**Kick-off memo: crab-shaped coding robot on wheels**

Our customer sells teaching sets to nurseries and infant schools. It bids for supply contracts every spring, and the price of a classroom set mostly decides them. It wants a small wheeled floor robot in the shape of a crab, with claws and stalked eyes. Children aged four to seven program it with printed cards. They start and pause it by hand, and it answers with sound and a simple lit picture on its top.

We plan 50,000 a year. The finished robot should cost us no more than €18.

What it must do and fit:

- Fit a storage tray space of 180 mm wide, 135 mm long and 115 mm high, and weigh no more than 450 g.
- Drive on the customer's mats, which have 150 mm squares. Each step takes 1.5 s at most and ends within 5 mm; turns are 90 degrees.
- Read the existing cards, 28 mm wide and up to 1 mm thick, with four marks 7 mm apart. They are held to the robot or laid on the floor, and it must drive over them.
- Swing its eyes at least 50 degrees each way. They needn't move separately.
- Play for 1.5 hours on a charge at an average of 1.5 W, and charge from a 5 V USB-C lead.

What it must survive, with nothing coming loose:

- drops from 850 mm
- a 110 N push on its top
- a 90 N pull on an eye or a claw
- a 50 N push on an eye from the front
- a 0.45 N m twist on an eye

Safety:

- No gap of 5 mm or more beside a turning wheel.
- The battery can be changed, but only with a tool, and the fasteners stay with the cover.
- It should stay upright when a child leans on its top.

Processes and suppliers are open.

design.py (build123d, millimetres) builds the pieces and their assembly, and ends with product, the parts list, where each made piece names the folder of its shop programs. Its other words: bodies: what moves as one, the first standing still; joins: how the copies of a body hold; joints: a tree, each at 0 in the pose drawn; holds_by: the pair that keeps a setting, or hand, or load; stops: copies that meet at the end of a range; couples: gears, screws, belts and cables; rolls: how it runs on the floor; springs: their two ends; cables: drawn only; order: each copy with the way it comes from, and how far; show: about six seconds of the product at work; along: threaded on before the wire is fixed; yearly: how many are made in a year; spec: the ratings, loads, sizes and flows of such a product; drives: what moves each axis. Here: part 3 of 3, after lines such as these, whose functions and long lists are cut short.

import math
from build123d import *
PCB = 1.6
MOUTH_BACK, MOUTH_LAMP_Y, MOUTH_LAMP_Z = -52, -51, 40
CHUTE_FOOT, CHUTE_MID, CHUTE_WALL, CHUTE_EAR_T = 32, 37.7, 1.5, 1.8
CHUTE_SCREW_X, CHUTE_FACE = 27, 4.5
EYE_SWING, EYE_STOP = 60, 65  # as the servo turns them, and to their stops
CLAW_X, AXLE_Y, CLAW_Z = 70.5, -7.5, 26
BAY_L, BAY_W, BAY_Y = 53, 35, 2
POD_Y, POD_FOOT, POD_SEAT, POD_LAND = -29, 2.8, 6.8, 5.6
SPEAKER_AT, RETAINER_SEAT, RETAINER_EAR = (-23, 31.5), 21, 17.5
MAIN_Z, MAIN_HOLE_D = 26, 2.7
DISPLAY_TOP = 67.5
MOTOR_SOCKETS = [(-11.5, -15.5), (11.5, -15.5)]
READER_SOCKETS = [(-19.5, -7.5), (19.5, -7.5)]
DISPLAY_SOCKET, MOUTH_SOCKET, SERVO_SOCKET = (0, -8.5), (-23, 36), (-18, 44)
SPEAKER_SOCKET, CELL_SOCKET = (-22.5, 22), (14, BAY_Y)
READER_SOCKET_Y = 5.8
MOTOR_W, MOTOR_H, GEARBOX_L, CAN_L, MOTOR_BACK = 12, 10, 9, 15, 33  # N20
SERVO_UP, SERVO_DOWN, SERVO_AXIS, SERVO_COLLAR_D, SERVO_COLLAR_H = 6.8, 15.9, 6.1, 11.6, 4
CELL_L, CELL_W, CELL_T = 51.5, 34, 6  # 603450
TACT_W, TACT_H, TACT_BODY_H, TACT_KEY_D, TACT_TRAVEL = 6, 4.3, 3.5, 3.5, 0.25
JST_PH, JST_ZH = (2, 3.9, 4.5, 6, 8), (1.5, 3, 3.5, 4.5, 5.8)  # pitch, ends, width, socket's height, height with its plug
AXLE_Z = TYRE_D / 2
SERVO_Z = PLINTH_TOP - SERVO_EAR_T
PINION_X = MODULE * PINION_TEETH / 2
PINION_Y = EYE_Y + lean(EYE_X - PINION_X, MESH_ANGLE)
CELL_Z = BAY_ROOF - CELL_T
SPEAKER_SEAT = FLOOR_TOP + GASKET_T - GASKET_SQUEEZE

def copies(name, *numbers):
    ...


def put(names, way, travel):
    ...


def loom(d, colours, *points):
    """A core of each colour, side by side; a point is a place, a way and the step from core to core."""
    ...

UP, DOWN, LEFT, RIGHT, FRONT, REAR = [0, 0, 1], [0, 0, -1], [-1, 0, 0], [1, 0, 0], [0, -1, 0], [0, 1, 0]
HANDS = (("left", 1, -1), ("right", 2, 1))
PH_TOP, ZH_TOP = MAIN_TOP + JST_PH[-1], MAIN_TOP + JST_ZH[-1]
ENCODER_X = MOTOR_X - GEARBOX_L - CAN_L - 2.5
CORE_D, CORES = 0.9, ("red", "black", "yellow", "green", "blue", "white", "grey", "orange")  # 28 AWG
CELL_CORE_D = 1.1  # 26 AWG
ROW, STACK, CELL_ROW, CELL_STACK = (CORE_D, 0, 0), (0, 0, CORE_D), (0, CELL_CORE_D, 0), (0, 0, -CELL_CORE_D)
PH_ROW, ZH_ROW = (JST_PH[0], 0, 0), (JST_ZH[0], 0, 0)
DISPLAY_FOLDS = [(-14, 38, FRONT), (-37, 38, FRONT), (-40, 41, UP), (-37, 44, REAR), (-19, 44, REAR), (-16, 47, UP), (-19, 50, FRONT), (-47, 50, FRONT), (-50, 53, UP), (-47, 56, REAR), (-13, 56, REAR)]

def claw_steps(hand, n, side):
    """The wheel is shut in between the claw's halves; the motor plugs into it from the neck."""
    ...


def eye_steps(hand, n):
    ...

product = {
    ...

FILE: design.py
    # The driver pulses the cell's 3.7 V down to the N20's 3 V; the servo has 5 V from a step-up converter.
    # The servo turns the pinion and through it both eyes; its figures stand at the right eye's gear, ahead of the clutch
    "drives": [
        *[{"joint": f"{hand} wheel", "by": [f"Gear motor-{n}", f"Motor shaft-{n}"], "rated": 0.03, "peak": 0.07, "speed": 360, "brake": False} for hand, n, _ in HANDS],
        {"joint": "right eye", "by": ["Servo case-1", "Servo output-1"], "rated": 0.04, "peak": 0.12, "speed": 300, "brake": False},
    ],
    "rolls": {"along": FRONT, "wheels": [["left wheel", "Tyre-1"], ["right wheel", "Tyre-2"], ["caster", "Caster ball-1"]]},
    # Supply rails
    #   VBUS   5 V, 0.27 A, from the USB-C socket to the charger, which watches the cell's thermistor. On the cable the controller sleeps, so the drives stand and the charge ends
    #   VBAT   3.7 V, 0.4 A in play and 1.8 A as all motors start, from the cell through a resettable fuse
    #   VSYS   VBAT behind the two MOSFETs that the slide switch works: off cuts all drives; the pause button halts a program
    #   +5V    0.65 A at most, from a step-up converter on VSYS that the controller switches
    #   +3V3   0.3 A at most, from the regulator on VSYS; the controller switches its two branches, AWAKE3V3 and LAMPS, and asleep the robot draws 0.2 mA
    # Loads and sensors
    #   wheel motors     VSYS, 0.25 A each stalled, DRV8833C limited to 0.3 A; with their encoders (AWAKE3V3, interrupt inputs) on the six-core motor leads
    #   eye servo        +5V, 0.65 A at its start, pulse from a timer, three-core lead; it moves while the speaker is silent
    #   speaker          PAM8302 on VSYS, 0.4 W at most, two-core lead
    #   dots, buttons    AWAKE3V3, 0.17 A, a 74HC595 with row MOSFETs and a TLC6C598 on the columns; two inputs that wake the controller; eight-core display lead, pin to pin
    #   card readers     LAMPS, 38 mA each, pulsed so that room light is taken off; four reflective sensors each on analogue inputs, six-core leads
    #   mouth lamp       yellow, 7 mA from a port pin; from VBUS it shines while the cell charges and glows faintly when it is full; two-core lead
    # The leads to the upper body lie folded in the room under the deck, and the cell's in its well.
    "cables": [
        *[core for side, at in zip((-1, 1), MOTOR_SOCKETS) for core in loom(
            CORE_D, CORES[:6], ((side * ENCODER_X, AXLE_Y, AXLE_Z + MOTOR_H / 2), UP, (0, side * 1.5, 0)), ((side * 30, -11, 37), (-side * 0.4, -0.2, 1), (0.6, side * 0.8, 0)),
            ((side * 22, -15.5, 43), (-side, -0.2, 0), (0, 0, -side * CORE_D)), ((*at, PH_TOP), DOWN, (-JST_PH[0], 0, 0)))],
        *loom(CORE_D, CORES[:6], ((0, POD_Y + READER_SOCKET_Y, POD_SEAT + PCB + JST_ZH[-1]), UP, ZH_ROW), ((-10, -28, 38), (-0.3, 0, 1), ROW), ((-17, -18, 51), (-0.3, 1, 0), ROW),
              ((*READER_SOCKETS[0], ZH_TOP), DOWN, ZH_ROW)),
        *loom(CORE_D, CORES[:6], ((0, CHUTE_FACE - PCB - JST_ZH[-1], CHUTE_MID + READER_SOCKET_Y), FRONT, ZH_ROW), ((11, -16, 46), (0.3, -1, 0), ROW), ((12, -32, 33), (0, -1, -0.3), ROW),
              ((13, -40, 44), UP, ROW), ((16, -32, 57), REAR, ROW), ((19, -14, 55), (0, 1, -0.4), ROW), ((*READER_SOCKETS[1], ZH_TOP), DOWN, ZH_ROW)),
        *loom(CORE_D, CORES, ((*DISPLAY_SOCKET, ZH_TOP), UP, ZH_ROW), *[((0, y, z), way, ROW) for y, z, way in DISPLAY_FOLDS], ((*DISPLAY_SOCKET, DISPLAY_TOP - PCB - JST_ZH[-1]), UP, ZH_ROW)),
        *loom(CORE_D, CORES[:2], ((0, MOUTH_LAMP_Y, MOUTH_LAMP_Z - 5), DOWN, (2.54, 0, 0)), ((-9, -45, 26), (-1, 0.5, 0), STACK), ((-26, -33, 27), (-0.7, 1, 0.3), STACK),
              ((-40, -20, 39), (-0.2, 1, 0.3), STACK), ((-40, 2, 41), REAR, STACK), ((-39, 26, 41), REAR, STACK), ((-30, 37, 41), RIGHT, STACK), ((*MOUTH_SOCKET, ZH_TOP), DOWN, ZH_ROW)),
        *loom(CORE_D, CORES[:2], ((SPEAKER_AT[0] - 9, SPEAKER_AT[1], SPEAKER_SEAT + 3.8), UP, (0, 2.5, 0)), ((-33, 29, 34), UP, (0, CORE_D, 0)), ((-28, 25, 41), (1, -0.6, 0), (0.5, 0.8, 0)),
              ((*SPEAKER_SOCKET, PH_TOP), DOWN, PH_ROW)),
        *loom(CORE_D, ("brown", "red", "orange"), ((PINION_X - SERVO_AXIS, PINION_Y, SERVO_Z - SERVO_DOWN + 4), LEFT, STACK), ((-5, 35, 44), FRONT, STACK), ((8, 30, 46), RIGHT, STACK),
              ((22, 25, 44), FRONT, STACK), ((6, 20, 41), LEFT, STACK), ((-15, 34, 42), REAR, ROW), ((*SERVO_SOCKET, ZH_TOP), DOWN, ZH_ROW)),
        *loom(CELL_CORE_D, ("white", "black", "red"), ((CELL_L / 2 - 1.5, BAY_Y, CELL_Z + 4.8), UP, CELL_ROW), ((22, 8, 19.5), (-0.4, 1, 0), CELL_STACK), ((13, 12.5, 20), LEFT, CELL_STACK),
              ((4, 3, 19.5), FRONT, CELL_STACK), ((9, -8, 17.5), RIGHT, CELL_STACK), ((14, -2.5, 15.2), REAR, (CELL_CORE_D, 0, 0)), ((*CELL_SOCKET, MAIN_Z - JST_PH[-1]), UP, PH_ROW)),
    ],
    # The leads are plugged in while the upper body stands on its rear edge behind the base, and the cell lies beside its bay; their plugs go in with the headers here
    "order": [
        *[step for hand, n, side in HANDS for step in claw_steps(hand, n, side) + eye_steps(hand, n)],
        {"group": "eye plate", "steps": [
            {"put": ["Eye plate-1"]},
            put("@left eye", UP, 15),
            put("@right eye", UP, 15),
            put(copies("Eye gear", 1, 2), DOWN, 20),
            put(copies("Clutch spring", 1, 2), DOWN, 15),
            put(copies("Clutch washer", 1, 2), DOWN, 15),
            put(copies("Gear screw", 1, 2), DOWN, 15)]},
        {"group": "head", "steps": [
            {"put": ["Rear housing-1"]},
            put("Idler pin-1", UP, 20),
            put(["Servo case-1", "Servo output-1"], DOWN, 20),
            put(copies("Servo screw", 1, 2), DOWN, 25),
            put("Servo pinion-1", UP, 15),
            put("Pinion screw-1", UP, 15),
            put("Idler gear-1", UP, 15),
            put("Slot liner-1", UP, 20)]},
        {"group": "display", "steps": [
            {"put": ["Display board-1"]},
            put(["Tactile switch-1", "Tactile key-1"], UP, 10),
            put(["Tactile switch-2", "Tactile key-2"], UP, 10),
            put("Display socket-2", DOWN, 10)]},
        {"group": "deck", "steps": [
            {"put": ["Deck panel-1"]},
            put(["Play button-1", "Pause button-1", "Light grid-1"], DOWN, 20),
            put("@display", DOWN, 20),
            put(copies("Display screw", 1, 2, 3, 4), DOWN, 15)]},
        {"group": "floor reader", "steps": [{"put": ["Reader board-1"]}, put("Reader socket-3", UP, 10)]},
        {"group": "slot reader", "steps": [
            {"put": ["Reader board-2"]},
            put("Reader socket-4", FRONT, 10),
            put("Card chute-1", REAR, 10),
            put(copies("Reader screw", 3, 4), FRONT, 15)]},
        {"group": "mouth", "steps": [{"put": ["Mouth-1"]}, put("Mouth lamp-1", DOWN, 10)]},
        {"group": "upper body", "steps": [
            {"put": ["Body shell-1"]},
            {"put": copies("Card guide", 1, 2), "path": [[0, -7, 0], [0, 0, 20]]},
            put("@deck", UP, 25),
            put(copies("Panel screw", 1, 2, 3, 4), DOWN, 60),
            put("@head", UP, 45),
            put(copies("Housing screw", 1, 2), DOWN, 55),
            put("@eye plate", UP, 25),
            put(copies("Plate screw", 1, 2), DOWN, 55),
            {"put": ["@mouth"], "path": [[0, 7, 0], [0, 0, -40]]},
            put(copies("Mouth screw", 1, 2), DOWN, 45),
            put("@slot reader", DOWN, 40),
            put(copies("Chute screw", 1, 2), DOWN, 40)]},
        {"group": "main board", "steps": [
            {"put": ["Main board-1"]},
            put([*copies("Motor socket", 1, 2), *copies("Reader socket", 1, 2), "Display socket-1", "Mouth socket-1", "Servo socket-1", "Speaker socket-1"], UP, 10),
            put("Cell socket-1", DOWN, 10),
            put(["Slide switch-1", "Switch lever-1"], DOWN, 10)]},
        {"group": "door", "steps": [{"put": ["Battery door-1"]}, put("Cell pad-1", UP, 10)]},
        {"put": ["Base-1"]},
        put(copies("Door insert", 1, 2), DOWN, 15),
        put(["Caster cup-1", "Caster ball-1"], DOWN, 20),
        put("Ball keeper-1", DOWN, 20),
        put(copies("Keeper screw", 1, 2), DOWN, 20),
        put("@floor reader", UP, 30),
        put(copies("Reader screw", 1, 2), UP, 35),
        put("Speaker gasket-1", UP, 25),
        put(["Speaker-1", "Power slider-1"], UP, 25),
        put("Speaker retainer-1", UP, 25),
        put(copies("Retainer screw", 1, 2), UP, 25),
        put("@left drive", UP, 40),
        put("@right drive", UP, 40),
        put(copies("Motor clamp", 1, 2), UP, 30),
        put(copies("Clamp screw", 1, 2, 3, 4), UP, 35),
        put("@main board", UP, 40),
        put(copies("Main board screw", 1, 2, 3, 4), UP, 35),
        put("@upper body", UP, 50),
        put(copies("Base screw", 1, 2, 3, 4), DOWN, 45),
        put("Cell-1", DOWN, 20),
        put("@door", DOWN, 20),
        put(copies("Door screw", 1, 2), DOWN, 20),
    ],
    "show": [
        {"move": {"play button": TACT_TRAVEL}, "seconds": 0.3},
        {"move": {"play button": 0}, "light": True, "seconds": 0.3},
        {"move": {"roll": 150, "right eye": -EYE_SWING}, "seconds": 1.5},
        {"move": {"right eye": EYE_SWING}, "seconds": 1},
        {"move": {"roll": 300, "right eye": 0}, "seconds": 1.5},
        {"move": {"roll": 150, "right eye": -30}, "seconds": 1.4},
    ],
    "spec": {"grams": 390, "size": [160, 120, 103], "volts": 3.7, "watts": 1.5, "run_hours": 1.5, "use": "toy", "drop_mm": 850,
             "loads": [{"on": "Deck panel-1", "newtons": 110, "way": DOWN}, {"on": "Eye front-2", "newtons": 90, "way": UP}, {"on": "Eye front-1", "newtons": 50, "way": REAR},
                       {"on": "Right outer claw-1", "newtons": 90, "way": RIGHT}, {"joint": "right clutch", "newton_metres": 0.45}]},  # a twist on the eye, which slips to its stop
}
